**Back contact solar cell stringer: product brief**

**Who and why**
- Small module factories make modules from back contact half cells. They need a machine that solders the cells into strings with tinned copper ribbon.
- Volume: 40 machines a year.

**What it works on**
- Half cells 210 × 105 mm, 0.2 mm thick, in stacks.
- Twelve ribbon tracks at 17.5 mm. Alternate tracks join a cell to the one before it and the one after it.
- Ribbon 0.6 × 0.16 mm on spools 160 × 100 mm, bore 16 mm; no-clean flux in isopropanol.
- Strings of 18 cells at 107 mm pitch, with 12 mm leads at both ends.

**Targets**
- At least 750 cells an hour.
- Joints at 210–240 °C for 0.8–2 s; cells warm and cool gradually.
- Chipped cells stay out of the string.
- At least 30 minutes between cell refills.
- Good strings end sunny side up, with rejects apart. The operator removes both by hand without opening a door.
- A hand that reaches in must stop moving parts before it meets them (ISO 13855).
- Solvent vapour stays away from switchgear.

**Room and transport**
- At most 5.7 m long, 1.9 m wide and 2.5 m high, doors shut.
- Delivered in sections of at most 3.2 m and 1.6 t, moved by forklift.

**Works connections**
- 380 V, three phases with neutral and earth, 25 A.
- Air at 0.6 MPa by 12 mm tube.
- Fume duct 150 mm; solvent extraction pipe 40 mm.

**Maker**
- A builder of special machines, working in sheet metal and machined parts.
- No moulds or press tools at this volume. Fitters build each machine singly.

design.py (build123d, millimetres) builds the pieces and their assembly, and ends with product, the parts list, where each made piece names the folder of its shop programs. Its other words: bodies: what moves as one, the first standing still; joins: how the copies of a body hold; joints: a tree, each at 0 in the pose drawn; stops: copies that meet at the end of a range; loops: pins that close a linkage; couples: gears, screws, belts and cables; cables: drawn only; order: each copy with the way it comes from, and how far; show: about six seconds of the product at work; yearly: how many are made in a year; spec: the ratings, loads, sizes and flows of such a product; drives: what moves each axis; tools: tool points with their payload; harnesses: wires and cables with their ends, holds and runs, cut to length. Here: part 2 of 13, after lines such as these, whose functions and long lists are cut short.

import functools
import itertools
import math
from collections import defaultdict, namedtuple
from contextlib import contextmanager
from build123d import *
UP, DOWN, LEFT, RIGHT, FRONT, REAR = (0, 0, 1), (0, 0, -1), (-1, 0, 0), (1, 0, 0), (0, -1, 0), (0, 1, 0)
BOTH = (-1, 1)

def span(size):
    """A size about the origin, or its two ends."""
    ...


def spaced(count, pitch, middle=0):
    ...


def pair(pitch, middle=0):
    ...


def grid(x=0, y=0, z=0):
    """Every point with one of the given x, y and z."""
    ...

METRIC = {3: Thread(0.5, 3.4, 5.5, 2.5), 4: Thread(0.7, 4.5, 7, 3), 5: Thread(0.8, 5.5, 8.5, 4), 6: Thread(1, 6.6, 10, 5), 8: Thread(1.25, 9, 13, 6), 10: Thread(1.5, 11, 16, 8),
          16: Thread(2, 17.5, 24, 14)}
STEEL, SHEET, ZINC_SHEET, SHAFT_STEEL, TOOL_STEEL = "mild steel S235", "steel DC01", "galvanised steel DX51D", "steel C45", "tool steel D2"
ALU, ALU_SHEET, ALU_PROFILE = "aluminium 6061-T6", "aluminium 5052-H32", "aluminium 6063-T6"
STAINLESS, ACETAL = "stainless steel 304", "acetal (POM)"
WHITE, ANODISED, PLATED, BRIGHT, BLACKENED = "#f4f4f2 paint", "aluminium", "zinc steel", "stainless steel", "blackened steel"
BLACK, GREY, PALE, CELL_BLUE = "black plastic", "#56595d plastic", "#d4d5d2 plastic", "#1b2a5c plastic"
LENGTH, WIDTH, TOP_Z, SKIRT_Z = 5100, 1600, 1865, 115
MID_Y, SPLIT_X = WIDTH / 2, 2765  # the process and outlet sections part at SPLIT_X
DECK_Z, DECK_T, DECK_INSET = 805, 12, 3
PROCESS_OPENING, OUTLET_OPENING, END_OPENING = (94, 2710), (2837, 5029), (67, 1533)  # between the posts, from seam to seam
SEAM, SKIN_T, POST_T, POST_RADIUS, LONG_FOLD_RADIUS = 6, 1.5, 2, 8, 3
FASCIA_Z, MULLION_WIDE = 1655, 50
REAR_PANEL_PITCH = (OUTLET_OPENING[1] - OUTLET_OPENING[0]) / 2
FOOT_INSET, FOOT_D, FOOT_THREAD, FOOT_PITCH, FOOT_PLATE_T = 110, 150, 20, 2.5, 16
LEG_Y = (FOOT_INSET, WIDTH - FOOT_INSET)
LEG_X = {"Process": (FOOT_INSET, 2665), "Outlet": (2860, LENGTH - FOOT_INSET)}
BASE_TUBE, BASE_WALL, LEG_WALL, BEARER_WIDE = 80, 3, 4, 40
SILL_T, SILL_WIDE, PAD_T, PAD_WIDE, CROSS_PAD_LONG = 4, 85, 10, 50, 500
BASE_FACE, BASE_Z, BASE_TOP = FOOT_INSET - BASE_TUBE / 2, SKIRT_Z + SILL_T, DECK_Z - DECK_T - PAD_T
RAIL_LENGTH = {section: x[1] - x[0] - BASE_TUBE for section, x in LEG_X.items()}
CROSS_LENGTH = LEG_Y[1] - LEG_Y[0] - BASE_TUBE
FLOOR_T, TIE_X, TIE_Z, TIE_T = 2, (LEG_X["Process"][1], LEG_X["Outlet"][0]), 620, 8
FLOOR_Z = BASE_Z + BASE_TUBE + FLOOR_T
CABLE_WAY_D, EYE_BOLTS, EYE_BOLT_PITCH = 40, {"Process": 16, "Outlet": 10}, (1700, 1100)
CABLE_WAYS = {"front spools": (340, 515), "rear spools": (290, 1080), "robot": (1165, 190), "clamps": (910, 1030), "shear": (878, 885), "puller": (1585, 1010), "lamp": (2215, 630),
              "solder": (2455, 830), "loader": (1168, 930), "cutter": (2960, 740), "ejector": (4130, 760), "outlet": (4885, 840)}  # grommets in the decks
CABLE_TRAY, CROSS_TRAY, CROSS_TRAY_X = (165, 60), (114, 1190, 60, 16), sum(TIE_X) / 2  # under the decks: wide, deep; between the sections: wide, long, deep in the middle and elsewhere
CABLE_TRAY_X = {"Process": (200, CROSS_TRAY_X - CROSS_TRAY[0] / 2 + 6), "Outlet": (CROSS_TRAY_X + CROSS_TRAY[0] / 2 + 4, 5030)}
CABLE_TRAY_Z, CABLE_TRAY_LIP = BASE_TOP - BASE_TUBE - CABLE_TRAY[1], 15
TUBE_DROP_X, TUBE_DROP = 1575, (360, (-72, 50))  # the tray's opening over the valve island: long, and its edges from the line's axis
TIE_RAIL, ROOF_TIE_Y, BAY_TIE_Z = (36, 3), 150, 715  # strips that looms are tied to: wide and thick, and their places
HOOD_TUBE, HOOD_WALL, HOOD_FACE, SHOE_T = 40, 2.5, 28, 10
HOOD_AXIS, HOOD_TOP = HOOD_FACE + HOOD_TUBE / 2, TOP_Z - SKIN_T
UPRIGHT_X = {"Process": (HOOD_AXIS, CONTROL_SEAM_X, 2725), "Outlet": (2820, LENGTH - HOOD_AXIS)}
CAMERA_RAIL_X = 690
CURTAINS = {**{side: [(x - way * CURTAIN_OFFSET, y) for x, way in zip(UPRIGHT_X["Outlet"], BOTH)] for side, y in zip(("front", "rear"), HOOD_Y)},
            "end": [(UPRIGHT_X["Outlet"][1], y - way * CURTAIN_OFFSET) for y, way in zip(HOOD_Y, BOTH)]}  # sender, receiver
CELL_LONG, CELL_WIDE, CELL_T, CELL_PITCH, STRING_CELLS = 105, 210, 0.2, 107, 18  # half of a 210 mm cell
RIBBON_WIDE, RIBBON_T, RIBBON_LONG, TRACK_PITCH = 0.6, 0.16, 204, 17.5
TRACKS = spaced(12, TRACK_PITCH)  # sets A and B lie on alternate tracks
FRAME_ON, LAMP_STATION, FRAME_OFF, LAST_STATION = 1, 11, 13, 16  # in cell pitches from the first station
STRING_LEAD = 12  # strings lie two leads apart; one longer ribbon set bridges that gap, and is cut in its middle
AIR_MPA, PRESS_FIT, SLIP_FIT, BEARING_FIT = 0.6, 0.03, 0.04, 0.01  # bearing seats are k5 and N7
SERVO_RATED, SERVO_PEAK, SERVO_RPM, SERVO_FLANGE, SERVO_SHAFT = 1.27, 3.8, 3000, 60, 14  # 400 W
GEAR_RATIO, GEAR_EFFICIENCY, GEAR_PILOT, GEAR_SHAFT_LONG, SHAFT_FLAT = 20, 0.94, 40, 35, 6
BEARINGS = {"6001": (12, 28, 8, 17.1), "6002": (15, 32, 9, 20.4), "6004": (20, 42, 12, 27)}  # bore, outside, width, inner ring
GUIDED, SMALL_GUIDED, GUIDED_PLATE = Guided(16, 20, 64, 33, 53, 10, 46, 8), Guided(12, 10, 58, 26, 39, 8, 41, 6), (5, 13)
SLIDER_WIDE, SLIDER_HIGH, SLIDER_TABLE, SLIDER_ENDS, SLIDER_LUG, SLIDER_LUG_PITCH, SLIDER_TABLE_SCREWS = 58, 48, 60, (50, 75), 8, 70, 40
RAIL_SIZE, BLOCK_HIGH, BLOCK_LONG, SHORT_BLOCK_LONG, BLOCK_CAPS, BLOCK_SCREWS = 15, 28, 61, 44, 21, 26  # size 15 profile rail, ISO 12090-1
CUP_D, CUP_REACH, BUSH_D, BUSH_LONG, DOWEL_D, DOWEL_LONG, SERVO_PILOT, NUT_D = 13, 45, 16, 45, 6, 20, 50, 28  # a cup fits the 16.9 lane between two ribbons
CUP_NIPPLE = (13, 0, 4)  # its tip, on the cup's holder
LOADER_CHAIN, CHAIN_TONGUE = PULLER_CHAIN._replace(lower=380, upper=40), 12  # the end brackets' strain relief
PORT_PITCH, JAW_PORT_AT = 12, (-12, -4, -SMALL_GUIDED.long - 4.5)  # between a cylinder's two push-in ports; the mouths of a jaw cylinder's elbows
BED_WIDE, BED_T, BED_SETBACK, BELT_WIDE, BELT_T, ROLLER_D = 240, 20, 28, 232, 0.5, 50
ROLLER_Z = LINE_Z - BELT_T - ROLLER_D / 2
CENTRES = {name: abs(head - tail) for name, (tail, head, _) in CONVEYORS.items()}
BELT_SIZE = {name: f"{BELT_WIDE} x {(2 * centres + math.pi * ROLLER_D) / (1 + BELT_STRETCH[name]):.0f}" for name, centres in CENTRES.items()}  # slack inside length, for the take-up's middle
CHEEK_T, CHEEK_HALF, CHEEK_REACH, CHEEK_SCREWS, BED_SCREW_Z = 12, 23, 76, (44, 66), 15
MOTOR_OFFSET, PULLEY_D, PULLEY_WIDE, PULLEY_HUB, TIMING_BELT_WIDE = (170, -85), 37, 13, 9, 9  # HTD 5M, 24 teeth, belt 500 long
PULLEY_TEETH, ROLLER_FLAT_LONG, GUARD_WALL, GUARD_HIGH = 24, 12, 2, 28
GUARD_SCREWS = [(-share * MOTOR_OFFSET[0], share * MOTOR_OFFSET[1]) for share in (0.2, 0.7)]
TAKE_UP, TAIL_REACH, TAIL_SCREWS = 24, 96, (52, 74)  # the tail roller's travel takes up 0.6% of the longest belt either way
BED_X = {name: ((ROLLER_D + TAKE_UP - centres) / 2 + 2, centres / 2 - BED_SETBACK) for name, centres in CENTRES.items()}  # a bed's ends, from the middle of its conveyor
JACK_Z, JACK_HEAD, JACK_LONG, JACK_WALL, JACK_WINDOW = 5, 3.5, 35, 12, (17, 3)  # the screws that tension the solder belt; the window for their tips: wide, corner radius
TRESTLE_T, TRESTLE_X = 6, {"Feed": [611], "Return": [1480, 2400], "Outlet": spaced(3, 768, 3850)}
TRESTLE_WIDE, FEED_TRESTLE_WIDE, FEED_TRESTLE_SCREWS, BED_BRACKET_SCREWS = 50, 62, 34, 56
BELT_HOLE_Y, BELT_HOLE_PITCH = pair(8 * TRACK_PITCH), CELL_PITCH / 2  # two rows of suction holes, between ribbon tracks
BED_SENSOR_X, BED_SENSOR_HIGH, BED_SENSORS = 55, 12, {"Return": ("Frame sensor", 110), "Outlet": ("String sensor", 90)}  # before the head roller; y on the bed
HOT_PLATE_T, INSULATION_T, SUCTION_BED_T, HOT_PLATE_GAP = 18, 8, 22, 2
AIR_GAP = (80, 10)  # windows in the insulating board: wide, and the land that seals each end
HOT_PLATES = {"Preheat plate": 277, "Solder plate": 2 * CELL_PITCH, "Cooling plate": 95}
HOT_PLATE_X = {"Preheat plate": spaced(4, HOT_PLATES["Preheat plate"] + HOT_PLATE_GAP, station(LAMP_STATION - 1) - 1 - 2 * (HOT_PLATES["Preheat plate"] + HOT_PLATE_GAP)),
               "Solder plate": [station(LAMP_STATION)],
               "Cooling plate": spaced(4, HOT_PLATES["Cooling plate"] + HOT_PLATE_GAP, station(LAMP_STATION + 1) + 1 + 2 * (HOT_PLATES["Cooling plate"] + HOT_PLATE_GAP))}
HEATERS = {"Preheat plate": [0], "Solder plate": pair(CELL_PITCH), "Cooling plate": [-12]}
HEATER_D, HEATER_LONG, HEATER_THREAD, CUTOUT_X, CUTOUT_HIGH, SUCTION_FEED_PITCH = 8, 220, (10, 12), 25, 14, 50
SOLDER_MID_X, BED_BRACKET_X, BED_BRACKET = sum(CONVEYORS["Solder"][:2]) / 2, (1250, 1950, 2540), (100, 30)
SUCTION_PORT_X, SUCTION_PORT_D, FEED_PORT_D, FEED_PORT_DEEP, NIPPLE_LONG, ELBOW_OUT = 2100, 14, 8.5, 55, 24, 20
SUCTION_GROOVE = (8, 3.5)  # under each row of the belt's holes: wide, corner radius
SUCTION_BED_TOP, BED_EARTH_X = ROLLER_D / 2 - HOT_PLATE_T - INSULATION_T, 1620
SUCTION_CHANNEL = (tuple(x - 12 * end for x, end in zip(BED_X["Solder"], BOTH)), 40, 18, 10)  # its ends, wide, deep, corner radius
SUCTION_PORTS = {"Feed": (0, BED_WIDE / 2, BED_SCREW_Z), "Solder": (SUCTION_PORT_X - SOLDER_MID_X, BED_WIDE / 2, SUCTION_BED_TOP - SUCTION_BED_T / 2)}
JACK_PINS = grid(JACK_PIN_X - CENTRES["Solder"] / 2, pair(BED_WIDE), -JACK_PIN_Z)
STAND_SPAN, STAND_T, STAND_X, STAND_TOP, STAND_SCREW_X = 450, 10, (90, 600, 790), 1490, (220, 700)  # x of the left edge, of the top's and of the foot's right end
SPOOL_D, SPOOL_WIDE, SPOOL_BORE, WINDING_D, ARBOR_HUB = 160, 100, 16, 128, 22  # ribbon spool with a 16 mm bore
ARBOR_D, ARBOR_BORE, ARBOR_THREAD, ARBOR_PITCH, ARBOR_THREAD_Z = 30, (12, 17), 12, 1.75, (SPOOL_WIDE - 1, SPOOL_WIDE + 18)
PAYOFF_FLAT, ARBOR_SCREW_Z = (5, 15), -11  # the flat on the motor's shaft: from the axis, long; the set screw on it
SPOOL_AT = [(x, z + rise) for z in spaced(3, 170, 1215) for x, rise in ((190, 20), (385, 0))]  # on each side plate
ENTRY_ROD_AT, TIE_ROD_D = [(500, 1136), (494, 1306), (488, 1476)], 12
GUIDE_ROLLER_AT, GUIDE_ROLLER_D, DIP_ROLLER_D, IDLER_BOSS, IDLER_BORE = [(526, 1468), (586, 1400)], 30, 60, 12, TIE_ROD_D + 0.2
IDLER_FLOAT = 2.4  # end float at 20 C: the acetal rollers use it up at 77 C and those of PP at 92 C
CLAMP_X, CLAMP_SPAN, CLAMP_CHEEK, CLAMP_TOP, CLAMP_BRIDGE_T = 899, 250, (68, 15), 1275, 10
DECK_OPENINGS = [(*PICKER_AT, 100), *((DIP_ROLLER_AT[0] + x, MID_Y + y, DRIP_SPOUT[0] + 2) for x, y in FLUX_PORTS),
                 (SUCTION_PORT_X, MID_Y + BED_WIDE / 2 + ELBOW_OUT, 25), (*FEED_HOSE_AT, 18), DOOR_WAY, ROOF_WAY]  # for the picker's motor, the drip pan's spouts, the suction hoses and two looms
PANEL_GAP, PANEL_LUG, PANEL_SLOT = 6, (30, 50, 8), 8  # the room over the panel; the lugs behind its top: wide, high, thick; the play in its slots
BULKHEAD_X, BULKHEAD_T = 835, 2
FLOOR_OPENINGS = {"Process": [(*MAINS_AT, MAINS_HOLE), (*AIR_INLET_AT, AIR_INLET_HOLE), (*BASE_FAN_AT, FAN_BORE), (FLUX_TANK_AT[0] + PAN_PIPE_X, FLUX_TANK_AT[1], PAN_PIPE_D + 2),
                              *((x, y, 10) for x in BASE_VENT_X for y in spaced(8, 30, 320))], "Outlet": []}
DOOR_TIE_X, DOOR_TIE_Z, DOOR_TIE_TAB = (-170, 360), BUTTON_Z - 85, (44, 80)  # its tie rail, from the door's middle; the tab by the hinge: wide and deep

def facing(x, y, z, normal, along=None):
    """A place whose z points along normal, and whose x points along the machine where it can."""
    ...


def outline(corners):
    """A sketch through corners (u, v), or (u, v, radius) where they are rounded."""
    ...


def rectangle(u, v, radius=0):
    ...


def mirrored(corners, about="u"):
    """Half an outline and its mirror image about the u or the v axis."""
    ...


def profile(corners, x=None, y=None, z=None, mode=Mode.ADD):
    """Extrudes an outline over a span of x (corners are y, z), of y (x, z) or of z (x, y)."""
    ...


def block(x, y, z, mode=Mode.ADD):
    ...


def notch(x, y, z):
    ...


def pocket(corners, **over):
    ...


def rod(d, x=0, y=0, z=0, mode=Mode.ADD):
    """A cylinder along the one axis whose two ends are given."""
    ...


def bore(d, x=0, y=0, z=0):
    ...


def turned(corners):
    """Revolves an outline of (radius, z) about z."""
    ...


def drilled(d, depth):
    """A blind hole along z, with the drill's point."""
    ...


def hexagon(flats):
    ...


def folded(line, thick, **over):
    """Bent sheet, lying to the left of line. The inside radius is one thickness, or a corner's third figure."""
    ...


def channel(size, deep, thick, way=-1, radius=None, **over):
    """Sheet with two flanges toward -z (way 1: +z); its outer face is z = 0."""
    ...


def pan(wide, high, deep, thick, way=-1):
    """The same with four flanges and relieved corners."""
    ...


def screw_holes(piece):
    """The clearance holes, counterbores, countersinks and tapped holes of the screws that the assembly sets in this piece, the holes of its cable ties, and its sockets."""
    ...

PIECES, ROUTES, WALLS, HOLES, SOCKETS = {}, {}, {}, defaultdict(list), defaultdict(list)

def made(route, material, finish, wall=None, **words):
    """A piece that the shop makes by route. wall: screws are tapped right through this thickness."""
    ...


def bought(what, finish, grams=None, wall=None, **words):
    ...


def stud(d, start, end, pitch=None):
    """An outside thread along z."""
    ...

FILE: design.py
# ---- Base frames and decks
def box_tube(piece, wide, high, wall, length):
    """Hollow section along z, from z = 0."""
    with BuildPart() as p:
        with BuildSketch():
            RectangleRounded(wide, high, 1.5 * wall)
            RectangleRounded(wide - 2 * wall, high - 2 * wall, 0.5 * wall, mode=Mode.SUBTRACT)
        extrude(amount=length)
        screw_holes(piece)
    return p.part


def flat_plate(piece, long, wide, thick, radius=0):
    """A plate that lies on z = 0."""
    with BuildPart() as p:
        extrude(outline(rectangle(long, wide, radius)), thick)
        screw_holes(piece)
    return p.part


@made("saw, drill, weld, powder", STEEL, WHITE, LEG_WALL)
def make_base_leg():
    return box_tube("Base leg", BASE_TUBE, BASE_TUBE, LEG_WALL, BASE_TOP - BASE_Z - FOOT_PLATE_T)


@made("saw, drill, weld, powder", STEEL, WHITE, BASE_WALL)
def make_process_bottom_rail():
    return box_tube("Process bottom rail", BASE_TUBE, BASE_TUBE, BASE_WALL, RAIL_LENGTH["Process"])


@made("saw, weld, powder", STEEL, WHITE)
def make_process_top_rail():
    return box_tube("Process top rail", BASE_TUBE, BASE_TUBE, BASE_WALL, RAIL_LENGTH["Process"])


@made("saw, drill, weld, powder", STEEL, WHITE, BASE_WALL)
def make_outlet_bottom_rail():
    return box_tube("Outlet bottom rail", BASE_TUBE, BASE_TUBE, BASE_WALL, RAIL_LENGTH["Outlet"])


@made("saw, weld, powder", STEEL, WHITE)
def make_outlet_top_rail():
    return box_tube("Outlet top rail", BASE_TUBE, BASE_TUBE, BASE_WALL, RAIL_LENGTH["Outlet"])


@made("saw, drill, weld, powder", STEEL, WHITE, BASE_WALL)
def make_base_cross_rail():
    return box_tube("Base cross rail", BASE_TUBE, BASE_TUBE, BASE_WALL, CROSS_LENGTH)


@made("saw, drill, weld, powder", STEEL, WHITE, BASE_WALL)
def make_bearer():
    return box_tube("Bearer", BEARER_WIDE, BASE_TUBE, BASE_WALL, CROSS_LENGTH)


@made("saw, drill, weld, powder", STEEL, WHITE, threads=[{"male": False, "d": FOOT_THREAD, "pitch": FOOT_PITCH, "from": [0, 0, 0], "to": [0, 0, FOOT_PLATE_T]}])
def make_foot_plate():
    with BuildPart() as p:
        block(BASE_TUBE, BASE_TUBE, (0, FOOT_PLATE_T))
        bore(FOOT_THREAD, z=(0, FOOT_PLATE_T))
    return p.part


@made("saw, weld, relieve, portal mill, powder", STEEL, WHITE, PAD_T)
def make_process_deck_pad():
    return flat_plate("Process deck pad", RAIL_LENGTH["Process"], PAD_WIDE, PAD_T)


@made("saw, weld, relieve, portal mill, powder", STEEL, WHITE, PAD_T)
def make_outlet_deck_pad():
    return flat_plate("Outlet deck pad", RAIL_LENGTH["Outlet"], PAD_WIDE, PAD_T)


@made("saw, weld, relieve, portal mill, powder", STEEL, WHITE, PAD_T)
def make_bearer_pad():
    return flat_plate("Bearer pad", BEARER_WIDE - 10, CROSS_PAD_LONG, PAD_T)


@made("saw, weld, relieve, portal mill, powder", STEEL, WHITE, PAD_T)
def make_end_pad():
    """Carries a deck's end on the cross rail. The string cutter is screwed through the deck into one"""
    return flat_plate("End pad", BASE_TUBE - 10, CROSS_PAD_LONG, PAD_T)


@made("laser, drill, weld, powder", STEEL, WHITE, SILL_T)
def make_process_sill():
    return flat_plate("Process sill", PROCESS_OPENING[1] - PROCESS_OPENING[0], (0, SILL_WIDE), SILL_T)


@made("laser, drill, weld, powder", STEEL, WHITE, SILL_T)
def make_outlet_sill():
    return flat_plate("Outlet sill", OUTLET_OPENING[1] - OUTLET_OPENING[0], (0, SILL_WIDE), SILL_T)


@made("laser, drill, weld, powder", STEEL, WHITE, SILL_T)
def make_end_sill():
    half, ear = (END_OPENING[1] - END_OPENING[0]) / 2, 30
    with BuildPart() as p:
        profile(mirrored([(half, 0), (half, ear), (half - SILL_WIDE + ear, SILL_WIDE)], "v"), z=(0, SILL_T))
        screw_holes("End sill")
    return p.part


@made("saw, weld, powder", STEEL, WHITE)
def make_door_mullion():
    return box_tube("Door mullion", MULLION_WIDE, BASE_FACE, POST_T, DECK_Z - DECK_T - 2 - BASE_Z)


def fixed_panel(wide):
    """Closes the base where there is nothing to reach. The light curtains' leads pass through its flange"""
    high = DECK_Z - DECK_T - 2 - BASE_Z
    with BuildPart() as p:
        pan(wide - SEAM, high, BASE_FACE, SKIN_T)
        with Locations(*grid(pair(wide - 36), 0, -HOOD_AXIS)):
            bore(14, 0, span(high))
    return p.part


@made("laser, brake, weld, powder", SHEET, WHITE)
def make_rear_panel():
    return fixed_panel(REAR_PANEL_PITCH)


@made("laser, brake, weld, powder", SHEET, WHITE)
def make_end_panel():
    return fixed_panel(END_OPENING[1] - END_OPENING[0])


def floor_sheet(section):
    """Lies on the bottom rails, clear of the legs."""
    lap, half_x, half_y = 25, RAIL_LENGTH[section] / 2 - 2, CROSS_LENGTH / 2 - 2
    with BuildPart() as p:
        with BuildSketch():
            Rectangle(2 * (half_x + lap), 2 * half_y)
            Rectangle(2 * half_x, 2 * (half_y + lap))
        extrude(amount=FLOOR_T)
        for x, y, d in FLOOR_OPENINGS[section]:
            bore(d, x - sum(LEG_X[section]) / 2, y - MID_Y, (0, FLOOR_T))
        screw_holes(f"{section} floor")
    return p.part


@made("laser, drill, weld, powder", SHEET, WHITE, FLOOR_T)
def make_process_floor():
    return floor_sheet("Process")


@made("laser, drill, weld, powder", SHEET, WHITE, FLOOR_T)
def make_outlet_floor():
    return floor_sheet("Outlet")


@made("laser, weld, powder", SHEET, WHITE)
def make_bulkhead():
    """Parts the flux tank's bay from the switchgear. The base fan blows on the switchgear's side, so that air passes its gaps only toward the tank"""
    rail, top = BASE_TOP - BASE_TUBE - 2, DECK_Z - DECK_T - 2
    with BuildPart() as p:
        profile(mirrored([(MID_Y - BASE_FACE, FLOOR_Z), (MID_Y - BASE_FACE, rail), (CROSS_LENGTH / 2, rail, 2), (CROSS_LENGTH / 2, top)], "v"), z=(0, BULKHEAD_T))
        pocket(rectangle(CABLE_TRAY[0] + 6, (CABLE_TRAY_Z - 3, CABLE_TRAY_Z + CABLE_TRAY[1] + 3), 4), z=(0, BULKHEAD_T))
        screw_holes("Bulkhead")
    return p.part


@made("laser, drill, weld, powder", STEEL, WHITE, PANEL_LUG[2])
def make_panel_lug():
    """Hangs under a bearer, and holds the mounting panel's top."""
    return flat_plate("Panel lug", *PANEL_LUG)


def cable_tray(section):
    """Hangs by its lips under the bearers. Each loom is tied down in a lane of its own."""
    (wide, deep), (start, end) = CABLE_TRAY, CABLE_TRAY_X[section]
    with BuildPart() as p:
        folded(mirrored([(CABLE_TRAY_LIP - wide / 2, deep), (-wide / 2, deep, LONG_FOLD_RADIUS), (-wide / 2, 0, LONG_FOLD_RADIUS)], "v"), SKIN_T, x=(0, end - start))
        if section == "Process":
            pocket(rectangle(tuple(pair(TUBE_DROP[0], TUBE_DROP_X - start)), TUBE_DROP[1], 10), z=(0, SKIN_T))
        screw_holes(f"{section} cable tray")
    return p.part


@made("laser, brake, weld, powder", SHEET, WHITE)
def make_process_cable_tray():
    return cable_tray("Process")


@made("laser, brake, weld, powder", SHEET, WHITE)
def make_outlet_cable_tray():
    return cable_tray("Outlet")


@made("laser, brake, weld, powder", SHEET, WHITE)
def make_cross_tray():
    """Lies between the two bases, and carries the looms from the middle posts to the long trays. A hand passes between its low walls and the cross rails"""
    (wide, long, deep, low), start = CROSS_TRAY, LEG_Y[0] + BASE_TUBE / 2 + TIE_T - MID_Y
    with BuildPart() as p:
        channel(wide, deep, POST_T, 1, y=(start, start + long))
        for side in BOTH:
            pocket(rectangle(tuple(sorted((side * CABLE_TRAY[0] / 2, side * long))), (low, 2 * deep), 10), x=wide)
        screw_holes("Cross tray")
    return p.part


@made("laser, weld, powder", STEEL, WHITE)
def make_bay_tie_rail():
    """Carries the light curtains' leads along the last cross rail"""
    return flat_plate("Bay tie rail", TIE_RAIL[0], CROSS_LENGTH - 2 * BASE_TUBE, TIE_RAIL[1], 3)


@made("laser, weld, powder", STEEL, WHITE)
def make_roof_tie_rail():
    """Carries the camera's and the tower light's cables under the roof's cross rails"""
    return flat_plate("Roof tie rail", (CAMERA_RAIL_X - HOOD_TUBE / 2, UPRIGHT_X["Process"][-1] + HOOD_TUBE / 2 - 2), *TIE_RAIL, 3)


@made("laser, weld, powder", STEEL, WHITE)
def make_door_tie_rail():
    """Stands on edge behind the control door's skin. Its tab leads the loom clear of the door's edge"""
    (start, end), (wide, deep) = DOOR_TIE_X, DOOR_TIE_TAB
    with BuildPart() as p:
        profile([(start, 0), (end, 0), (end, deep, 5), (end - wide, deep, 5), (end - wide, TIE_RAIL[0], 5), (start, TIE_RAIL[0], 5)], z=(-TIE_RAIL[1], 0))
        screw_holes("Door tie rail")
    return p.part


@bought("levelling foot M20 x 150 with lock nut, base 150, 20 kN", "black paint", 1360, material=STEEL, threads=stud(FOOT_THREAD, 40, 180, FOOT_PITCH))
def make_levelling_foot():
    r, stem = FOOT_D / 2, FOOT_THREAD / 2
    with BuildPart() as p:
        turned([(0, 0), (r, 0, 2), (r, 13, 5), (24, 20), (15, 32), (12, 32), (12, 40), (stem, 40), (stem, 180), (0, 180)])
        profile(hexagon(30), z=(BASE_Z - 18, BASE_Z))  # the lock nut, run up against the foot plate
    return p.part


def hex_nut(d, flats, high):
    with BuildPart() as p:
        profile(hexagon(flats), z=(0, high))
        bore(d, z=(0, high))
    return p.part


@bought("push-in rubber grommet for a 40 hole", "black rubber", 8, material="EPDM rubber")
def make_deck_grommet():
    r = CABLE_WAY_D / 2
    with BuildPart() as p:
        turned([(r - 3, -DECK_T), (r - 1, -DECK_T), (r + 0.1, 3 - DECK_T), (r + 0.1, 0), (r + 3, 0), (r + 3, 2, 1), (r - 3, 2, 1)])
    return p.part


@made("laser, drill, weld, powder", STEEL, WHITE)
def make_section_tie():
    """A lug of the process base; the outlet base is screwed to it on site."""
    return flat_plate("Section tie", TIE_X[1] - TIE_X[0] + 50, 100, TIE_T, 5)


def cable_ways(section):
    return [(x, y) for x, y in CABLE_WAYS.values() if (x > SPLIT_X) == (section == "Outlet")]


def deck_plate(section, corners, openings=()):
    """Its origin is under the line's axis, on the top face, where the sections part."""
    with BuildPart() as p:
        profile(mirrored([(x - SPLIT_X, y - MID_Y) for x, y in corners]), z=(-DECK_T, 0))
        for x, y, d in [*openings, *((x, y, CABLE_WAY_D) for x, y in cable_ways(section))]:
            bore(d, x - SPLIT_X, y - MID_Y, (-DECK_T, 0))
        screw_holes(f"{section} deck")
    return p.part


@made("laser, relieve, portal mill, nickel", STEEL, BRIGHT, DECK_T)
def make_process_deck():
    (x0, x1), clear = PROCESS_OPENING, HOOD_FACE + 1
    corners = [(DECK_INSET, END_OPENING[0]), (clear, END_OPENING[0]), (clear, clear), (x0, clear), (x0, DECK_INSET), (x1, DECK_INSET), (x1, clear), (SPLIT_X - 1, clear)]
    return deck_plate("Process", corners, DECK_OPENINGS)


@made("laser, portal mill, anodise", ALU, ANODISED, DECK_T)
def make_outlet_deck():
    (x0, x1), clear = OUTLET_OPENING, HOOD_FACE + 1
    corners = [(SPLIT_X + 1, clear), (x0, clear), (x0, DECK_INSET), (x1, DECK_INSET), (x1, clear), (LENGTH - clear, clear), (LENGTH - clear, END_OPENING[0]), (LENGTH - DECK_INSET, END_OPENING[0])]
    return deck_plate("Outlet", corners, [(x, y, DECK_T) for x, y in CURTAINS["end"]])


# ---- Drives, guides and bearings
GEAR_SERVO = "servo motor 400 W 230 V with planetary gearbox 60, 20:1"
GUIDED_CYLINDER, JAW_CYLINDER = "guided air cylinder 16 x 20 with reed switches", "guided air cylinder 12 x 10 with reed switches"
MOTOR_BLACK = "#26282b paint"


def motor_body(size, z):
    """A servo's stator and encoder, with its two sockets; the corners are relieved for the flange screws."""
    half, corner = size / 2, size / 5
    profile(mirrored(mirrored([(corner - half, half), (corner - half, half - corner), (-half, half - corner)]), "v"), z=z)
    with Locations(*grid(0, half, (min(z) + 14, min(z) + 44))):
        block(size / 3, (0, 12), 18)


@bought(GEAR_SERVO, MOTOR_BLACK, 2300)
def make_gear_motor():
    with BuildPart() as p:
        turned([(0, -55), (SERVO_FLANGE / 2 + 1, -55), (SERVO_FLANGE / 2 + 1, 0), (0, 0)])
        rod(GEAR_PILOT - SLIP_FIT, z=(0, 3))
        profile(rectangle(SERVO_FLANGE + 3, SERVO_FLANGE + 3, 5), z=(-80, -55))
        motor_body(SERVO_FLANGE, (-200, -80))
        bore(SERVO_SHAFT + 0.1, z=(-20, 3))
        screw_holes("Gear motor")
    return p.part


@bought(GEAR_SERVO, BRIGHT, 65, material=SHAFT_STEEL)
def make_gear_motor_shaft():
    with BuildPart() as p:
        rod(SERVO_SHAFT - SLIP_FIT / 2, z=(-20, GEAR_SHAFT_LONG))
        notch(SERVO_SHAFT, (SHAFT_FLAT, SERVO_SHAFT), (20, GEAR_SHAFT_LONG))
    return p.part


def bearing_ring(size, outer):
    inside, outside, wide, split = BEARINGS[size]
    with BuildPart() as p:
        rod(outside if outer else split, z=(0, wide))
        bore(split + 0.1 if outer else inside, z=(0, wide))
    return p.part


@bought("BEARING 6001", BRIGHT)
def make_screw_bearing_inner():
    return bearing_ring("6001", False)


@bought("BEARING 6001", BRIGHT)
def make_screw_bearing_outer():
    return bearing_ring("6001", True)


@bought("BEARING 6002", BRIGHT)
def make_roller_bearing_inner():
    return bearing_ring("6002", False)


@bought("BEARING 6002", BRIGHT)
def make_roller_bearing_outer():
    return bearing_ring("6002", True)


@bought("BEARING 6004", BRIGHT)
def make_turner_bearing_inner():
    return bearing_ring("6004", False)


@bought("BEARING 6004", BRIGHT)
def make_turner_bearing_outer():
    return bearing_ring("6004", True)


def guided_body(piece, size, elbows=None):
    """Its back is y = 0 and its front end z = 0; the plate runs out along z. elbows: the mouths of two low fittings on its rear end."""
    with BuildPart() as p:
        profile(rectangle(size.wide, (-size.thick, 0), 2), z=(-size.long, 0))
        with Locations((0, -size.thick / 2)):
            bore(size.bore, z=(-size.stroke - 16, -8))
            bore(size.rod_d + 0.1, z=(-8, 0))
            with Locations(*grid(pair(size.guide_pitch))):
                bore(size.guide_d + 0.1, z=(-size.long, 0))
        if elbows:
            x, y, z = elbows
            with Locations(*grid(pair(PORT_PITCH, x))):
                rod(8, 0, (y - 16, y), z)
                rod(6, 0, y - 11, (z, -size.long))
        screw_holes(piece)
    return p.part


def guided_plate(piece, size):
    with BuildPart() as p:
        with Locations((0, -size.thick / 2)):
            block(size.wide - 2, size.thick - 6, GUIDED_PLATE)
            rod(size.rod_d, z=(-size.stroke - 8, GUIDED_PLATE[0]))
            rod(size.bore - 0.1, z=(-size.stroke - 16, -size.stroke - 8))
            with Locations(*grid(pair(size.guide_pitch))):
                rod(size.guide_d, z=(-size.long, GUIDED_PLATE[0]))
        screw_holes(piece)
    return p.part


@bought(GUIDED_CYLINDER, ANODISED, 270)
def make_guided_cylinder():
    return guided_body("Guided cylinder", GUIDED)


@bought(GUIDED_CYLINDER, BRIGHT, 130, 8)
def make_guided_cylinder_plate():
    return guided_plate("Guided cylinder plate", GUIDED)


@bought(JAW_CYLINDER, ANODISED, 150)
def make_jaw_cylinder():
    return guided_body("Jaw cylinder", SMALL_GUIDED, JAW_PORT_AT)


@bought(JAW_CYLINDER, BRIGHT, 80, 8)
def make_jaw_cylinder_plate():
    return guided_plate("Jaw cylinder plate", SMALL_GUIDED)


def slider_body(piece, stroke):
    """Stands on z = 0; the table's middle runs from y = 0 to the stroke, toward the motor."""
    start, end, run = -SLIDER_ENDS[0], stroke + SLIDER_ENDS[1], (-SLIDER_TABLE / 2, stroke + SLIDER_TABLE / 2)
    with BuildPart() as p:
        profile(mirrored([(SLIDER_WIDE / 2, 0), (SLIDER_WIDE / 2, SLIDER_HIGH - 9, 3)], "v"), y=(start, end))
        profile(rectangle(40, (1, 41), 4), y=(end, end + 100))
        with Locations(*grid(0, (0, stroke))):
            block(SLIDER_LUG_PITCH + 14, 24, (0, SLIDER_LUG))
        notch(40, run, (12, 32))
        notch(16, run, (32, SLIDER_HIGH))
        screw_holes(piece)
    return p.part


def slider_table(piece):
    with BuildPart() as p:
        block(39.9, SLIDER_TABLE, (12.05, 31.95))
        block(15, SLIDER_TABLE, (31, SLIDER_HIGH))
        block(SLIDER_WIDE, SLIDER_TABLE, (SLIDER_HIGH - 8, SLIDER_HIGH))
        screw_holes(piece)
    return p.part


def guide_rail(piece, length):
    """Along x, standing on z = 0."""
    half = RAIL_SIZE / 2
    with BuildPart() as p:
        profile(mirrored([(half, 0), (half, 5), (half - 2, 7), (half - 2, 9), (half, 11), (half, RAIL_SIZE)], "v"), x=length)
        screw_holes(piece)
    return p.part


def guide_block(piece, long=BLOCK_LONG):
    half = RAIL_SIZE / 2 + 0.05
    with BuildPart() as p:
        block(long - BLOCK_CAPS, 34, (4.5, BLOCK_HIGH))
        block(long, 33, (4.5, BLOCK_HIGH - 4))  # end caps with wipers
        rod(6, (0, long / 2 + 4), 0, BLOCK_HIGH - 8.5)  # grease nipple
        pocket(mirrored([(half, 0), (half, 5), (half - 2, 7), (half - 2, 9), (half, 11), (half, RAIL_SIZE + 0.05)], "v"), x=long)
        screw_holes(piece)
    return p.part


def straight_links(size, long):
    """Links from x = 0 to -long, on z = 0: side plates, a floor, and a cross bar on each but the last, which is screwed down and has a tongue for the cable tie."""
    block((-long, 0), size.wide, (0, size.high))
    notch((-long, 0), size.wide - 8, (2, size.high - 2))
    with Locations(*grid([-k * size.pitch for k in range(1, long // size.pitch)])):
        notch(size.pitch / 2, size.wide - 8, (2, size.high))
        notch(2, size.wide, (size.high / 2, size.high))
    notch((-long, size.pitch - long), size.wide - 8, (2, size.high))
    block((-long, 2 - long), 12, (0, 4))
    profile(mirrored([(-long, 6), (2 - long - CHAIN_TONGUE, 6), (2 - long - CHAIN_TONGUE, 9), (-long - CHAIN_TONGUE, 9)]), z=(2, 4))


def chain_run(piece, size):
    """The part of an energy chain that lies still; the bend starts at x = 0."""
    with BuildPart() as p:
        straight_links(size, size.lower)
        screw_holes(piece)
    return p.part


def chain_loop(piece, size):
    """The bend and the towed run, which move as one"""
    outer, inner, count = size.radius + size.high / 2, size.radius - size.high / 2, round(math.pi * size.radius / size.pitch)
    with BuildPart() as p:
        with BuildSketch(Plane.YZ):
            with Locations((0, size.high / 2)):
                Rectangle(size.wide, size.high)
                Rectangle(size.wide - 8, size.high - 4, mode=Mode.SUBTRACT)
        revolve(axis=Axis((0, 0, outer), FRONT), revolution_arc=180)
        with Locations(*[Pos(0, 0, outer) * Rot(0, angle, 0) for angle in spaced(count, 180 / count)]):
            notch((inner - 1, outer + 1), size.wide - 10, size.pitch / 2)
            notch((size.radius, outer + 1), size.wide, 3)
        with Locations((0, 0, 2 * size.radius)):
            straight_links(size, size.upper)
        screw_holes(piece)
    return p.part


def coupling(piece, d, long, bores):
    with BuildPart() as p:
        turned(mirrored([(0, -long / 2), (d / 2, -long / 2), (d / 2, -5), (d / 2 - 2, -5)]))
        for size, end in zip(bores, BOTH):
            bore(size + 0.02, z=(0, end * long / 2))
        screw_holes(piece)
    return p.part


def cup_holder(passage):
    """passage: where the bore up its middle begins."""
    turned([*passage, (2.5, -8), (2.5, 0), (6.5, 0), (6.5, 20), (4, 20), (4, CUP_REACH - 9), (CUP_D / 2, CUP_REACH), (CUP_D / 2 - 1.5, CUP_REACH), (1.2, CUP_REACH - 7)])


@bought("sprung suction cup 13, silicone, 10 travel, with check valve, M5 stud, side nipple for 4 mm tube", "#c9c9c4 plastic", 16, material=ALU, threads=stud(5, 0, -8))
def make_suction_cup():
    out, _, z = CUP_NIPPLE
    with BuildPart() as p:
        cup_holder([(1.2, 2), (0, 2), (0, -8)])
        rod(3, (3, out), 0, z)
        bore(2, (0, out), 0, z)
    return p.part


@bought("sprung suction cup 13, silicone, 10 travel, with check valve, hollow M5 stud", "#c9c9c4 plastic", 15, material=ALU, threads=stud(5, 0, -8))
def make_beam_cup():
    with BuildPart() as p:
        cup_holder([(1.2, -8)])
    return p.part


def cell_string(count, ends=BOTH):
    """Rear face up; the two ribbon sets are staggered by one cell. ends: where an end cell's second set stands out as the string's leads."""
    half = ((count - 1) * CELL_PITCH + CELL_LONG) / 2
    with BuildPart() as p:
        with GridLocations(CELL_PITCH, 0, count, 1):
            block(CELL_LONG, CELL_WIDE, (0, CELL_T))
        with Locations(*[(x, y) for k, x in enumerate(spaced(count - 1, -CELL_PITCH), 1) for y in TRACKS[k % 2::2]]):
            block(RIBBON_LONG, RIBBON_WIDE, (CELL_T, CELL_T + RIBBON_T))
        for end in ends:
            with Locations(*grid(0, TRACKS[count * (end < 0) % 2::2])):
                block((end * (count * CELL_PITCH - RIBBON_LONG) / 2, end * (half + STRING_LEAD)), RIBBON_WIDE, (CELL_T, CELL_T + RIBBON_T))
    return p.part


@bought("string of 17 half cells with ribbons", CELL_BLUE, 190, material="glass", prop=True)
def make_growing_string():
    return cell_string(LAST_STATION + 1, [1])


@bought("string of 18 half cells with ribbons", CELL_BLUE, 200, material="glass", prop=True)
def make_finished_string():
    return cell_string(STRING_CELLS)


# ---- Conveyors. A conveyor's pieces have z = 0 at the height of the rollers' axes.
def roller(stub):
    (inside, _, wide, _), stub_r = BEARINGS["6002"], (SERVO_SHAFT - SLIP_FIT / 2) / 2
    half, journal, r, rim = BED_WIDE / 2, (inside + BEARING_FIT) / 2, ROLLER_D / 2, BELT_WIDE / 2 + 0.3  # low flanges track the belt
    with BuildPart() as p:
        turned(mirrored([(0, -half - wide), (stub_r, -half - wide), (journal, 0.5 - half - wide), (journal, -half), (10, -half), (10, 1 - half), (r + 1, 1 - half), (r + 1, 1.5 - half), (r, -rim)]))
        if stub:
            end = half + CHEEK_T + 1 + PULLEY_WIDE + PULLEY_HUB
            rod(2 * stub_r, z=(half, end))
            chamfer(p.edges().sort_by(Axis.Z)[-1], 0.5)
            notch(SERVO_SHAFT, (SHAFT_FLAT, SERVO_SHAFT), (end - ROLLER_FLAT_LONG, end))
        for z, way in ((-half - wide, UP), (end if stub else half + wide, DOWN)):  # centres for turning and grinding
            with Locations(facing(0, 0, z, way)):
                Cone(2, 0, 3.5, align=(Align.CENTER, Align.CENTER, Align.MIN), mode=Mode.SUBTRACT)
    return p.part


@made("turn, grind, nickel", SHAFT_STEEL, BRIGHT)
def make_tail_roller():
    return roller(False)


@made("turn, mill, grind, nickel", SHAFT_STEEL, BRIGHT)
def make_drive_roller():
    return roller(True)


def bearing_seat(size, thick):
    """Open toward -z, with a shoulder for the outer ring."""
    _, outside, wide, _ = BEARINGS[size]
    bore(outside - BEARING_FIT, z=(0, wide))
    bore(outside - 5, z=(0, thick))


def bearing_cheek(reach):
    profile(mirrored([(-CHEEK_HALF, -CHEEK_HALF, 12), (reach, -CHEEK_HALF, 3)]), z=(0, CHEEK_T))
    bearing_seat("6002", CHEEK_T)


@made("mill, anodise", ALU, ANODISED)
def make_roller_cheek():
    with BuildPart() as p:
        bearing_cheek(CHEEK_REACH)
        screw_holes("Roller cheek")
    return p.part


@made("mill, drill, anodise", ALU, ANODISED)
def make_tail_cheek():
    """Slides on its two screws, to tension and track the belt."""
    with BuildPart() as p:
        bearing_cheek(TAIL_REACH)
        with BuildSketch():
            with Locations(*grid(sum(TAIL_SCREWS) / 2, pair(2 * BED_SCREW_Z))):
                SlotCenterToCenter(TAIL_SCREWS[1] - TAIL_SCREWS[0] + TAKE_UP, METRIC[6].clear)
        extrude(amount=CHEEK_T, mode=Mode.SUBTRACT)
        pocket(rectangle((TAIL_REACH - JACK_LONG - JACK_WINDOW[1], TAIL_REACH - JACK_WALL), *JACK_WINDOW), z=(0, CHEEK_T))
        screw_holes("Tail cheek")
    return p.part

def motor_cheek(top_long):
    """Carries the drive roller's bearing and, under the bed, the gear motor. top_long: how far its top edge runs back from the roller."""
    (x, y), boss = MOTOR_OFFSET, 36
    profile([(CHEEK_HALF, CHEEK_HALF, 12), (-top_long, CHEEK_HALF, 3), (-x - boss, y + boss - 6, 12), (-x - boss, y - boss, 12), (boss - x, y - boss, 12), (-50, -CHEEK_HALF, 12), (CHEEK_HALF, -CHEEK_HALF, 12)], z=(0, CHEEK_T))
    bearing_seat("6002", CHEEK_T)
    bore(GEAR_PILOT, -x, y, (0, 3.5))
    bore(20, -x, y, (0, CHEEK_T))


@made("mill, anodise", ALU, ANODISED)
def make_drive_cheek():
    with BuildPart() as p:
        motor_cheek(CHEEK_REACH + 4)
        screw_holes("Drive cheek")
    return p.part


@made("mill, anodise", ALU, ANODISED)
def make_rear_drive_cheek():
    """The solder belt is driven from the rear, where its bed is held. The cheek slopes away under the last plate's heater and cut-out."""
    with BuildPart() as p:
        motor_cheek(4)
        mirror(about=Plane.XZ, mode=Mode.REPLACE)
        screw_holes("Rear drive cheek")
    return p.part


@bought("timing pulley HTD 5M, 24 teeth, for a 9 mm belt, bore 14", ANODISED, 50, material=ALU)
def make_timing_pulley():
    r, inside, long = PULLEY_D / 2, SERVO_SHAFT / 2, PULLEY_WIDE + PULLEY_HUB
    with BuildPart() as p:
        turned([(inside, 0), (r + 3.5, 0), (r + 3.5, 1.5), (r, 1.5), (r, PULLEY_WIDE - 1.5), (r + 3.5, PULLEY_WIDE - 1.5), (r + 3.5, PULLEY_WIDE), (14, PULLEY_WIDE), (14, long), (inside, long)])
        with PolarLocations(r - 0.5, PULLEY_TEETH):
            bore(3, z=(1.5, PULLEY_WIDE - 1.5))
        screw_holes("Timing pulley")
    return p.part


@bought("timing belt HTD 500-5M-9", "black rubber", 18, material="rubber CR")
def make_timing_belt():
    middle = (-MOTOR_OFFSET[0] / 2, MOTOR_OFFSET[1] / 2)
    with BuildPart() as p:
        with BuildSketch():
            SlotCenterPoint(middle, (0, 0), PULLEY_D + 4)
            SlotCenterPoint(middle, (0, 0), PULLEY_D, mode=Mode.SUBTRACT)
        extrude(amount=TIMING_BELT_WIDE / 2, both=True)
    return p.part


@made("print", "PA12", PALE)
def make_belt_guard():
    """Covers the toothed belts of the solder and outlet conveyors, which reach into the open bay."""
    middle, wide = (-MOTOR_OFFSET[0] / 2, MOTOR_OFFSET[1] / 2), PULLEY_D + 9
    with BuildPart() as p:
        with BuildSketch():
            SlotCenterPoint(middle, (0, 0), wide + 2 * GUARD_WALL)
        extrude(amount=GUARD_HIGH)
        fillet(p.edges().group_by(Axis.Z)[-1], GUARD_WALL)
        with BuildSketch():
            SlotCenterPoint(middle, (0, 0), wide)
            with Locations(*GUARD_SCREWS):
                Circle(7, mode=Mode.SUBTRACT)
        extrude(amount=GUARD_HIGH - GUARD_WALL, mode=Mode.SUBTRACT)
        screw_holes("Belt guard")
    return p.part


@bought(f"ISO4017 M5x{JACK_LONG}", PLATED)
def make_jack_screw():
    with BuildPart() as p:
        profile(hexagon(8), z=(0, JACK_HEAD))
        rod(5, z=(-JACK_LONG, 0))
    return p.part


def barbed_tail(hose, long):
    r = hose / 2
    with BuildPart() as p:
        turned([(0, 0), (r, 0), (r, long - 12), (r + 0.6, long - 12), (r, long - 6), (r + 0.6, long - 6), (r - 0.3, long), (0, long)])
    return p.part


def hose_elbow(d, hose):
    """The tail swivels on the screwed stem, and points along y."""
    with BuildPart() as p:
        rod(d, z=(-8, 0))
        profile(hexagon(d + 6), z=(0, 6))
        rod(d + 4, z=(6, ELBOW_OUT + hose / 2 + 3))
        with Locations(facing(0, 0, ELBOW_OUT, REAR)):
            add(barbed_tail(hose, NIPPLE_LONG + d / 2))
        bore(hose - 2, z=(-8, ELBOW_OUT + hose / 2))
        bore(hose - 2.5, 0, (0, NIPPLE_LONG + d), ELBOW_OUT)
    return p.part


@bought("swivel elbow hose nipple M10 for an 8 mm hose", "brass", 38, material="brass", threads=stud(10, 0, -8))
def make_feed_nipple():
    return hose_elbow(10, 8)


@bought("swivel elbow hose nipple M16 for a 14 mm hose", "brass", 70, material="brass", threads=stud(16, 0, -8))
def make_solder_nipple():
    return hose_elbow(16, 14)


def conveyor_belt(name, perforated=False):
    with BuildPart() as p:
        with BuildSketch(Plane.XZ):
            SlotCenterToCenter(CENTRES[name], ROLLER_D + 2 * BELT_T)
            SlotCenterToCenter(CENTRES[name], ROLLER_D, mode=Mode.SUBTRACT)
        extrude(amount=BELT_WIDE / 2, both=True)
        if perforated:
            with Locations(*grid(spaced(int(CENTRES[name] / BELT_HOLE_PITCH), BELT_HOLE_PITCH), BELT_HOLE_Y)):
                bore(3, z=span(2 * ROLLER_D))
    return p.part


@bought(f"endless PU belt {BELT_SIZE['Feed']}, antistatic, perforated", "#e8e8e2 plastic", 130, material="rubber PU")
def make_feed_belt():
    return conveyor_belt("Feed", True)


@bought(f"endless PTFE glass cloth belt {BELT_SIZE['Solder']}, perforated, 260 C", "#b08d57 plastic", 700, material="PTFE", flexible=True)
def make_solder_belt():
    return conveyor_belt("Solder", True)


@bought(f"endless silicone coated belt {BELT_SIZE['Return']}, 180 C", "#3b3d40 plastic", 420, material="silicone")
def make_return_belt():
    return conveyor_belt("Return")


@bought(f"endless PU belt {BELT_SIZE['Outlet']}, antistatic", "#55585c plastic", 580, material="rubber PU")
def make_outlet_belt():
    return conveyor_belt("Outlet")


def slider_bed(name, suction=False):
    (start, end), top = BED_X[name], ROLLER_D / 2
    with BuildPart() as p:
        block((start, end), BED_WIDE, (top - BED_T, top))
        if suction:
            with Locations(*grid(0, BELT_HOLE_Y)):
                pocket(rectangle((start + 10, end - 10), *SUCTION_GROOVE), z=(top - 3, top))
            notch(SUCTION_GROOVE[0], tuple(BELT_HOLE_Y), (top - 3, top))
            bore(6, 0, BELT_HOLE_Y[1], (BED_SCREW_Z, top))
            with Locations(facing(*SUCTION_PORTS[name], FRONT)):
                drilled(FEED_PORT_D, FEED_PORT_DEEP)
        screw_holes(f"{name} bed")
    return p.part


@made("mill, drill, hard anodise", ALU, ANODISED)
def make_feed_bed():
    return slider_bed("Feed", True)


@made("saw, drill, hard anodise", ALU, ANODISED)
def make_return_bed():
    return slider_bed("Return")


@made("saw, drill, hard anodise", ALU, ANODISED)
def make_outlet_bed():
    return slider_bed("Outlet")


def barrel_sensor(wall, proud):
    """Screwed through a wall until its face is just short of the far side, and locked by its nut."""
    with BuildPart() as p:
        rod(8, z=(0.5 - wall, proud))
        profile(hexagon(13), z=(0, 4))
    return p.part


@bought("inductive proximity sensor M8 x 32, 24 V", BRIGHT, 12, material=STAINLESS, threads=stud(8, 0, 0.5 - BED_T))
def make_frame_sensor():
    """Stops the return belt with a frame under the loader's magnets."""
    return barrel_sensor(BED_T, BED_SENSOR_HIGH)


@bought("capacitive proximity sensor M8 x 32, 24 V", BRIGHT, 12, material=STAINLESS, threads=stud(8, 0, 0.5 - BED_T))
def make_string_sensor():
    """Finds the string's leading edge through the belt."""
    return barrel_sensor(BED_T, BED_SENSOR_HIGH)


def suction_feeds():
    """Where suction passes up from the bed through the insulation into each plate."""
    return grid([x + dx - SOLDER_MID_X for xs in HOT_PLATE_X.values() for x in xs for dx in pair(SUCTION_FEED_PITCH)], BELT_HOLE_Y)


@made("saw, portal mill, anodise", ALU, ANODISED)
def make_solder_bed():
    """Two suction channels and their cross passage, closed by the insulating board."""
    (long, wide, deep, corner), top, (port_x, port_y, port_z) = SUCTION_CHANNEL, SUCTION_BED_TOP, SUCTION_PORTS["Solder"]
    with BuildPart() as p:
        block(BED_X["Solder"], BED_WIDE, (top - SUCTION_BED_T, top))
        with Locations(*grid(0, BELT_HOLE_Y)):
            pocket(rectangle(long, wide, corner), z=(top - deep, top))
        with Locations((port_x, 0)):
            notch(wide, tuple(BELT_HOLE_Y), (top - deep, top))
            bore(SUCTION_PORT_D, 0, (port_y, BELT_HOLE_Y[1] + wide / 2), port_z)
        with Locations(*JACK_PINS):
            bore(DOWEL_D, 0, span(DOWEL_LONG + 4))
        screw_holes("Solder bed")
    return p.part


@made("laser", "mica sheet", "#b9b4a4 plastic")
def make_insulating_board():
    """Rigid mica board, good for 500 C. The plates bear on its two edges, with still air in a window under each.
    It is whole over the cross passage and under the gaps between the plates."""
    top, (wide, land), passage = ROLLER_D / 2 - HOT_PLATE_T, AIR_GAP, SUCTION_PORTS["Solder"][0] - SUCTION_CHANNEL[1] / 2
    plates, through = [pair(HOT_PLATES[piece], x - SOLDER_MID_X) for piece, xs in HOT_PLATE_X.items() for x in xs], (top - INSULATION_T, top)
    with BuildPart() as p:
        block(BED_X["Solder"], BED_WIDE, through)
        for start, end in plates:
            pocket(rectangle((start + land, (passage if start < passage < end else end) - land), wide, 10), z=through)
        with Locations(*suction_feeds()):
            bore(8, z=through)
        with Locations(*(hole.at[:2] for hole in HOLES["Insulating board"])):  # the plates' M5 screws, with room for the bed's growth
            bore(METRIC[6].clear, z=through)
    return p.part


def hot_plate(piece):
    long = HOT_PLATES[piece]
    with BuildPart() as p:
        block(long, BED_WIDE - 2, (0, HOT_PLATE_T))
        with Locations(*grid(0, BELT_HOLE_Y)):
            pocket(rectangle(long - 8, *SUCTION_GROOVE), z=(HOT_PLATE_T - 2, HOT_PLATE_T))
        with Locations(*grid(pair(SUCTION_FEED_PITCH), BELT_HOLE_Y)):
            bore(5, z=(0, HOT_PLATE_T))
        with Locations(*grid(HEATERS[piece])):
            bore(HEATER_D, 0, span(BED_WIDE), HOT_PLATE_T / 2 - 1)
        screw_holes(piece)
    return p.part


@made("mill, gun drill, hard anodise", ALU, ANODISED)
def make_preheat_plate():
    return hot_plate("Preheat plate")


@made("mill, gun drill, hard anodise", ALU, ANODISED)
def make_solder_plate():
    return hot_plate("Solder plate")


@made("mill, gun drill, hard anodise", ALU, ANODISED)
def make_cooling_plate():
    return hot_plate("Cooling plate")


@bought("screw-in cartridge heater 8 x 220, M10 bush, 230 V 400 W, with type K thermocouple", BRIGHT, 65, material=STAINLESS, threads=stud(HEATER_THREAD[0], 0, -HEATER_THREAD[1]))
def make_cartridge_heater():
    with BuildPart() as p:
        rod(HEATER_D - 0.04, z=(-HEATER_LONG, 0))
        rod(HEATER_THREAD[0], z=(-HEATER_THREAD[1], 0))
        profile(hexagon(13), z=(0, 6))
    return p.part


def bimetal_cutout():
    with BuildPart() as p:
        turned([(0, -6), (2, -6), (2, 0), (8, 0), (8, CUTOUT_HIGH, 1), (2, CUTOUT_HIGH), (2, CUTOUT_HIGH + 3), (0, CUTOUT_HIGH + 3)])
    return p.part


@bought("thermal cut-out 180 C, bimetal, reset by hand, M4 stud", PALE, 8, material=ALU, threads=stud(4, 0, -6))
def make_thermal_cutout():
    return bimetal_cutout()


def trestle(piece, wide):
    half, top = BED_WIDE / 2 + TRESTLE_T, ROLLER_Z + ROLLER_D / 2 - DECK_Z
    with BuildPart() as p:
        folded([(-half, top), (-half, 0, 8), (half, 0, 8), (half, top)], TRESTLE_T, x=wide)
        screw_holes(piece)
    return p.part


@made("laser, brake, zinc", STEEL, PLATED)
def make_trestle():
    return trestle("Trestle", TRESTLE_WIDE)


@made("laser, brake, zinc", STEEL, PLATED)
def make_feed_trestle():
    return trestle("Feed trestle", FEED_TRESTLE_WIDE)


@made("saw, mill, drill, anodise", ALU, ANODISED)
def make_bed_bracket():
    """Holds the heated bed from the rear, where its drive, hose and leads are too: the slackened belt comes off toward the front."""
    with BuildPart() as p:
        block(*BED_BRACKET, (0, ROLLER_Z - DECK_Z))
        screw_holes("Bed bracket")
    return p.part


# ---- Ribbon pay-off
PAYOFF_MOTOR, DANCER_PULLEY = "brushless gear motor 24 V 30 W with driver, gearbox 30:1", "V-groove ribbon pulley 34 with ball bearing, on an M5 stud"


@made("router, drill, powder", ALU, WHITE)
def make_spool_plate():
    """Both side plates; the origin is on the deck at x = 0."""
    left, top, foot = STAND_X
    with BuildPart() as p:
        profile([(left, 0), (foot, 0), (top, STAND_TOP - DECK_Z, 5), (left, STAND_TOP - DECK_Z, 5)], y=STAND_T)
        with Locations(*[(x, 0, z - DECK_Z) for x, z in SPOOL_AT]):
            bore(24, 0, span(STAND_T))
        screw_holes("Spool plate")
    return p.part


@bought(PAYOFF_MOTOR, MOTOR_BLACK, 850)
def make_payoff_motor():
    with BuildPart() as p:
        profile(rectangle(60, 60, 5), z=(-38, 0))
        rod(56, z=(-80, -38))
        rod(23.8, z=(0, 3))
        bore(12.1, z=(-20, 3))
        screw_holes("Payoff motor")
    return p.part


@bought(PAYOFF_MOTOR, BRIGHT, 42, material=SHAFT_STEEL)
def make_payoff_motor_shaft():
    d, end = ARBOR_BORE[0], STAND_T + ARBOR_HUB - 4
    with BuildPart() as p:
        rod(d - SLIP_FIT / 2, z=(-20, end))
        notch(d, (PAYOFF_FLAT[0], d), (end - PAYOFF_FLAT[1], end))
    return p.part


@made("turn, drill, zinc", SHAFT_STEEL, PLATED, threads=stud(ARBOR_THREAD, *ARBOR_THREAD_Z, ARBOR_PITCH))
def make_spool_arbor():
    """Slides on the motor's shaft, and is held by a set screw on its flat; z = 0 is the shoulder that the spool is clamped to."""
    hub, seat, crest, (start, end), back = ARBOR_D / 2, SPOOL_BORE / 2 - 0.1, ARBOR_THREAD / 2, ARBOR_THREAD_Z, 2 - ARBOR_HUB
    root, relief = crest - 1.3, start - 4
    with BuildPart() as p:
        turned([(0, back), (hub - 1, back), (hub, back + 1), (hub, 0), (seat, 0), (seat, relief - 3), (seat - 1, relief), (root, relief), (root, start), (crest, start), (crest, end - crest + root), (root, end), (0, end)])
        bore(ARBOR_BORE[0], z=(back, back + ARBOR_BORE[1]))
        screw_holes("Spool arbor")
    return p.part


@bought("spool 160 x 100, bore 16, with 5 kg of tinned copper ribbon 0.6 x 0.16", "#aeb2b6 plastic", 5300, material="ABS")
def make_ribbon_spool():
    with BuildPart() as p:
        turned(mirrored([(SPOOL_BORE / 2, -SPOOL_WIDE / 2), (SPOOL_D / 2, -SPOOL_WIDE / 2), (SPOOL_D / 2, 6 - SPOOL_WIDE / 2), (WINDING_D / 2, 8 - SPOOL_WIDE / 2)]))
    return p.part


@bought("knurled locking collar M12", BLACKENED, 70, material=STEEL, threads=[{"male": False, "d": 12, "pitch": 1.75, "from": [0, 0, 0], "to": [0, 0, 14]}])
def make_spool_collar():
    with BuildPart() as p:
        turned([(6, 0), (14, 0), (14, 4), (20, 4), (20, 14), (6, 14)])
    return p.part


def tie_rod(piece, long):
    with BuildPart() as p:
        rod(TIE_ROD_D, z=span(long))
        screw_holes(piece)
    return p.part


@made("turn, polish", STAINLESS, BRIGHT)
def make_stand_rod():
    return tie_rod("Stand rod", STAND_SPAN)


@made("turn, polish", STAINLESS, BRIGHT)
def make_flux_rod():
    return tie_rod("Flux rod", CLAMP_SPAN)


def grooved_roller(d, long):
    """Runs on its rod, with a groove for each track."""
    r, inside, half = d / 2 + 1, IDLER_BORE / 2, (long - IDLER_FLOAT) / 2
    grooves = [corner for y in TRACKS for corner in ((r, y - 1.5), (r - 1, y - 1.5), (r - 1, y + 1.5), (r, y + 1.5))]
    with BuildPart() as p:
        turned([(inside, -half), (9, -half), (9, IDLER_BOSS - half), (r, IDLER_BOSS - half), *grooves, (r, half - IDLER_BOSS), (9, half - IDLER_BOSS), (9, half), (inside, half)])
    return p.part


@made("turn, gun drill", ACETAL, "white plastic")
def make_guide_roller():
    return grooved_roller(GUIDE_ROLLER_D, STAND_SPAN)


@made("turn, gun drill", "PP", "white plastic")
def make_dip_roller():
    return grooved_roller(DIP_ROLLER_D, CLAMP_SPAN)


@made("turn, gun drill", "PP", "white plastic")
def make_exit_roller():
    return grooved_roller(GUIDE_ROLLER_D, CLAMP_SPAN)
